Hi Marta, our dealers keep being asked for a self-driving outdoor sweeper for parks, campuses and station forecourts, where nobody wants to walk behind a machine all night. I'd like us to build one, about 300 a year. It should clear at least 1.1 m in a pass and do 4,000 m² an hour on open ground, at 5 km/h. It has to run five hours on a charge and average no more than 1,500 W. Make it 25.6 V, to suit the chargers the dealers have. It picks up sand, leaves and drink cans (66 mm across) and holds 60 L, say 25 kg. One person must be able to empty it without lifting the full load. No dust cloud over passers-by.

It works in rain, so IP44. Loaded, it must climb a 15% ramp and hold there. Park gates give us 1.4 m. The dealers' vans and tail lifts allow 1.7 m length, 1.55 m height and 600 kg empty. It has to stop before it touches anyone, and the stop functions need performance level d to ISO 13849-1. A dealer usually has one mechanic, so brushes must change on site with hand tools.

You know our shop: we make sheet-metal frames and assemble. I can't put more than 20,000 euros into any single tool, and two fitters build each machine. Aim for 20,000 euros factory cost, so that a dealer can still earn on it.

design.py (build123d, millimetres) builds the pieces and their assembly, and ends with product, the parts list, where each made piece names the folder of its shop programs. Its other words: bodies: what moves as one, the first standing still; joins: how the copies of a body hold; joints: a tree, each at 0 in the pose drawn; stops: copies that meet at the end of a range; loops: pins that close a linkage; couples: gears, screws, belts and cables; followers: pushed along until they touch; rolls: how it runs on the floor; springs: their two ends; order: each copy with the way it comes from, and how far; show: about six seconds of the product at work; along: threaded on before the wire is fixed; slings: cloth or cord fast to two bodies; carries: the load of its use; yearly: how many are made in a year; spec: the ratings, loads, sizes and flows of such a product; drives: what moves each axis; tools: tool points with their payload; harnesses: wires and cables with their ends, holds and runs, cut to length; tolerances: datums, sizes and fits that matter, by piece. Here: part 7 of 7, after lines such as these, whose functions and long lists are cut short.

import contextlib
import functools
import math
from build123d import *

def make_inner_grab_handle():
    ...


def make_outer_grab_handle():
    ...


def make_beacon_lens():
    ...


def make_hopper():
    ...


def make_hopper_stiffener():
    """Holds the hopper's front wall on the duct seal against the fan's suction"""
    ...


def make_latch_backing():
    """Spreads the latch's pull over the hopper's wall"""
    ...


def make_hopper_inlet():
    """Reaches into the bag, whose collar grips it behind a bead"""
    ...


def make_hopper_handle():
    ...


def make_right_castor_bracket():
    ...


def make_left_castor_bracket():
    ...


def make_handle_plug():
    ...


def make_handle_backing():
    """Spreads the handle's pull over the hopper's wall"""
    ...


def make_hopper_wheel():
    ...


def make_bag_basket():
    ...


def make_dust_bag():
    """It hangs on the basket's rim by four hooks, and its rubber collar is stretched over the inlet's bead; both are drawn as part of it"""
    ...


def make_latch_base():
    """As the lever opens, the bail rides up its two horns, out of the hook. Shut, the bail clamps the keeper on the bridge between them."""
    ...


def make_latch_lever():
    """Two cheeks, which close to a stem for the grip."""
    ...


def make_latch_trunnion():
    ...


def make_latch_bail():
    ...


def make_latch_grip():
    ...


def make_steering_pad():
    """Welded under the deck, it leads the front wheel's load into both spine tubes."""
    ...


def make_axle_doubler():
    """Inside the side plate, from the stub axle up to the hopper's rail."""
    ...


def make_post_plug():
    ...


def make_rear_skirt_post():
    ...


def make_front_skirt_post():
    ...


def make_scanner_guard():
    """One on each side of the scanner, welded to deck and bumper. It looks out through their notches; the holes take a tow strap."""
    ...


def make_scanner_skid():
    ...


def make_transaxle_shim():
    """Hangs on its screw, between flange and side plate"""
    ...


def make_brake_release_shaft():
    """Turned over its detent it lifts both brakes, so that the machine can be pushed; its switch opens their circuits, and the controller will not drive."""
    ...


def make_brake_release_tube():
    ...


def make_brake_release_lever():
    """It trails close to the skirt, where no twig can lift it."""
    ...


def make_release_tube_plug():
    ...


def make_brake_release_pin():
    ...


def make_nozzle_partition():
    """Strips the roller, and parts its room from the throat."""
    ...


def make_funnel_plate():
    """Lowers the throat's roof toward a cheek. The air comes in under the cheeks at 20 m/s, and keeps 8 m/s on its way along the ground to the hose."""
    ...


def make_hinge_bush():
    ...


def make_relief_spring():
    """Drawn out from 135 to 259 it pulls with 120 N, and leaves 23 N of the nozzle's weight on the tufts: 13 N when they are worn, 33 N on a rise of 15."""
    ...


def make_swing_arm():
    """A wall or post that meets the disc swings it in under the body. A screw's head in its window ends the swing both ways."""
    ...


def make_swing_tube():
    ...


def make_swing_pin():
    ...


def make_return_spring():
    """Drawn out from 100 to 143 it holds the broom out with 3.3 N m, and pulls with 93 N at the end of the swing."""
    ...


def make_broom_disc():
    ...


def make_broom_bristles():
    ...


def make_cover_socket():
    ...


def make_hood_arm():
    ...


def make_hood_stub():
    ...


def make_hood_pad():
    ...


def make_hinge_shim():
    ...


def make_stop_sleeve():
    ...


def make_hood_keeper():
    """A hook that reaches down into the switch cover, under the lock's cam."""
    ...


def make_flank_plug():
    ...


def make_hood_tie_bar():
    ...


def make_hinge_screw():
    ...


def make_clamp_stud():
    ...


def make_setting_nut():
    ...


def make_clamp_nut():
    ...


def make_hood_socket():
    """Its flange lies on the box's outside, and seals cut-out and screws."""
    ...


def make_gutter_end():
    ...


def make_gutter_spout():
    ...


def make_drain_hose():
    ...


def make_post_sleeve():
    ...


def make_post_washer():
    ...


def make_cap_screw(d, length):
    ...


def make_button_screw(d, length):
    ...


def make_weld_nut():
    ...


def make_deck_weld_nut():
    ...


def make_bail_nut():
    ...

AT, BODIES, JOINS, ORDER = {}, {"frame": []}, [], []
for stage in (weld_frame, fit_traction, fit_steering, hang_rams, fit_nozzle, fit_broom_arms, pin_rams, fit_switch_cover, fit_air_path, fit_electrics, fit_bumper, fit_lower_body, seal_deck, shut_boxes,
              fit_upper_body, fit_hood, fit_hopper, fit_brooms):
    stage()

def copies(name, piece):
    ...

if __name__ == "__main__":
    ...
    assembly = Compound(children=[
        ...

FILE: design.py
        *copies("Hood arm", make_hood_arm()),  # Hood arm
        *copies("Hood stub", make_hood_stub()),  # Hood stub
        *copies("Hood pad", make_hood_pad()),  # Hood pad
        *copies("Hinge bush", make_hinge_bush()),  # Hinge bush
        *copies("Stop sleeve", make_stop_sleeve()),  # Stop sleeve
        AT["Hood keeper"][0] * make_hood_keeper(),  # Hood keeper-1
        AT["Hood tie bar"][0] * make_hood_tie_bar(),  # Hood tie bar-1
        *copies("Hinge shim", make_hinge_shim()),  # Hinge shim
        *copies("Hinge screw", make_hinge_screw()),  # Hinge screw
        AT["Hopper"][0] * make_hopper(),  # Hopper-1
        AT["Hopper inlet"][0] * make_hopper_inlet(),  # Hopper inlet-1
        AT["Left castor bracket"][0] * make_left_castor_bracket(),  # Left castor bracket-1
        *copies("Hopper wheel", make_hopper_wheel()),  # Hopper wheel
        AT["Right castor bracket"][0] * make_right_castor_bracket(),  # Right castor bracket-1
        AT["Hopper handle"][0] * make_hopper_handle(),  # Hopper handle-1
        *copies("Handle plug", make_handle_plug()),  # Handle plug
        *copies("Button screw M6x40, nylon patch", make_button_screw(6, 40)),  # Button screw M6x40, nylon patch
        *copies("Handle backing", make_handle_backing()),  # Handle backing
        AT["Latch backing"][0] * make_latch_backing(),  # Latch backing-1
        AT["Bag basket"][0] * make_bag_basket(),  # Bag basket-1
        AT["Dust bag"][0] * make_dust_bag(),  # Dust bag-1
        AT["Latch base"][0] * make_latch_base(),  # Latch base-1
        AT["Latch lever"][0] * make_latch_lever(),  # Latch lever-1
        AT["Latch grip"][0] * make_latch_grip(),  # Latch grip-1
        *copies("Broom disc", make_broom_disc()),  # Broom disc
        *copies("Broom bristles", make_broom_bristles()),  # Broom bristles
        *copies("Cap screw M8x35, thread lock", make_cap_screw(8, 35)),  # Cap screw M8x35, thread lock
        *copies("Nozzle partition", make_nozzle_partition()),  # Nozzle partition
        *copies("Funnel plate", make_funnel_plate()),  # Funnel plate
        *copies("Relief spring", make_relief_spring()),  # Relief spring
        *copies("Post plug", make_post_plug()),  # Post plug
        *copies("Gutter end", make_gutter_end()),  # Gutter end
        *copies("Gutter spout", make_gutter_spout()),  # Gutter spout
        *copies("Drain hose", make_drain_hose()),  # Drain hose
        *copies("Scanner guard", make_scanner_guard()),  # Scanner guard
        *copies("Scanner skid", make_scanner_skid()),  # Scanner skid
        *copies("Brake release shaft", make_brake_release_shaft()),  # Brake release shaft
        *copies("Brake release tube", make_brake_release_tube()),  # Brake release tube
        *copies("Brake release lever", make_brake_release_lever()),  # Brake release lever
        *copies("Brake release pin", make_brake_release_pin()),  # Brake release pin
        *copies("Post sleeve", make_post_sleeve()),  # Post sleeve
        *copies("Post washer", make_post_washer()),  # Post washer
        *copies("Clamp stud", make_clamp_stud()),  # Clamp stud
        *copies("Setting nut", make_setting_nut()),  # Setting nut
        *copies("Clamp nut", make_clamp_nut()),  # Clamp nut
        *copies("Inner grab handle", make_inner_grab_handle()),  # Inner grab handle
        *copies("Outer grab handle", make_outer_grab_handle()),  # Outer grab handle
        *copies("Weld nut", make_weld_nut()),  # Weld nut
        *copies("Flank plug", make_flank_plug()),  # Flank plug
        *copies("Cover socket", make_cover_socket()),  # Cover socket
        *copies("Hood socket", make_hood_socket()),  # Hood socket
        *copies("Button screw M3x8, nylon patch", make_button_screw(3, 8)),  # Button screw M3x8, nylon patch
        *copies("Release tube plug", make_release_tube_plug()),  # Release tube plug
        *copies("Rear skirt post", make_rear_skirt_post()),  # Rear skirt post
        *copies("Front skirt post", make_front_skirt_post()),  # Front skirt post
        *copies("Beacon lens", make_beacon_lens()),  # Beacon lens
        *copies("Steering pad", make_steering_pad()),  # Steering pad
        *copies("Axle doubler", make_axle_doubler()),  # Axle doubler
        *copies("Deck weld nut", make_deck_weld_nut()),  # Deck weld nut
        *copies("Swing arm", make_swing_arm()),  # Swing arm
        *copies("Swing tube", make_swing_tube()),  # Swing tube
        *copies("Swing pin", make_swing_pin()),  # Swing pin
        *copies("Return spring", make_return_spring()),  # Return spring
        *copies("Latch trunnion", make_latch_trunnion()),  # Latch trunnion
        *copies("Latch bail", make_latch_bail()),  # Latch bail
        *copies("Bail nut", make_bail_nut()),  # Bail nut
        *copies("Cap screw M8x10, thread lock", make_cap_screw(8, 10)),  # Cap screw M8x10, thread lock
        *copies("Hopper stiffener", make_hopper_stiffener()),  # Hopper stiffener
        *copies("Transaxle shim", make_transaxle_shim()),  # Transaxle shim
    ])
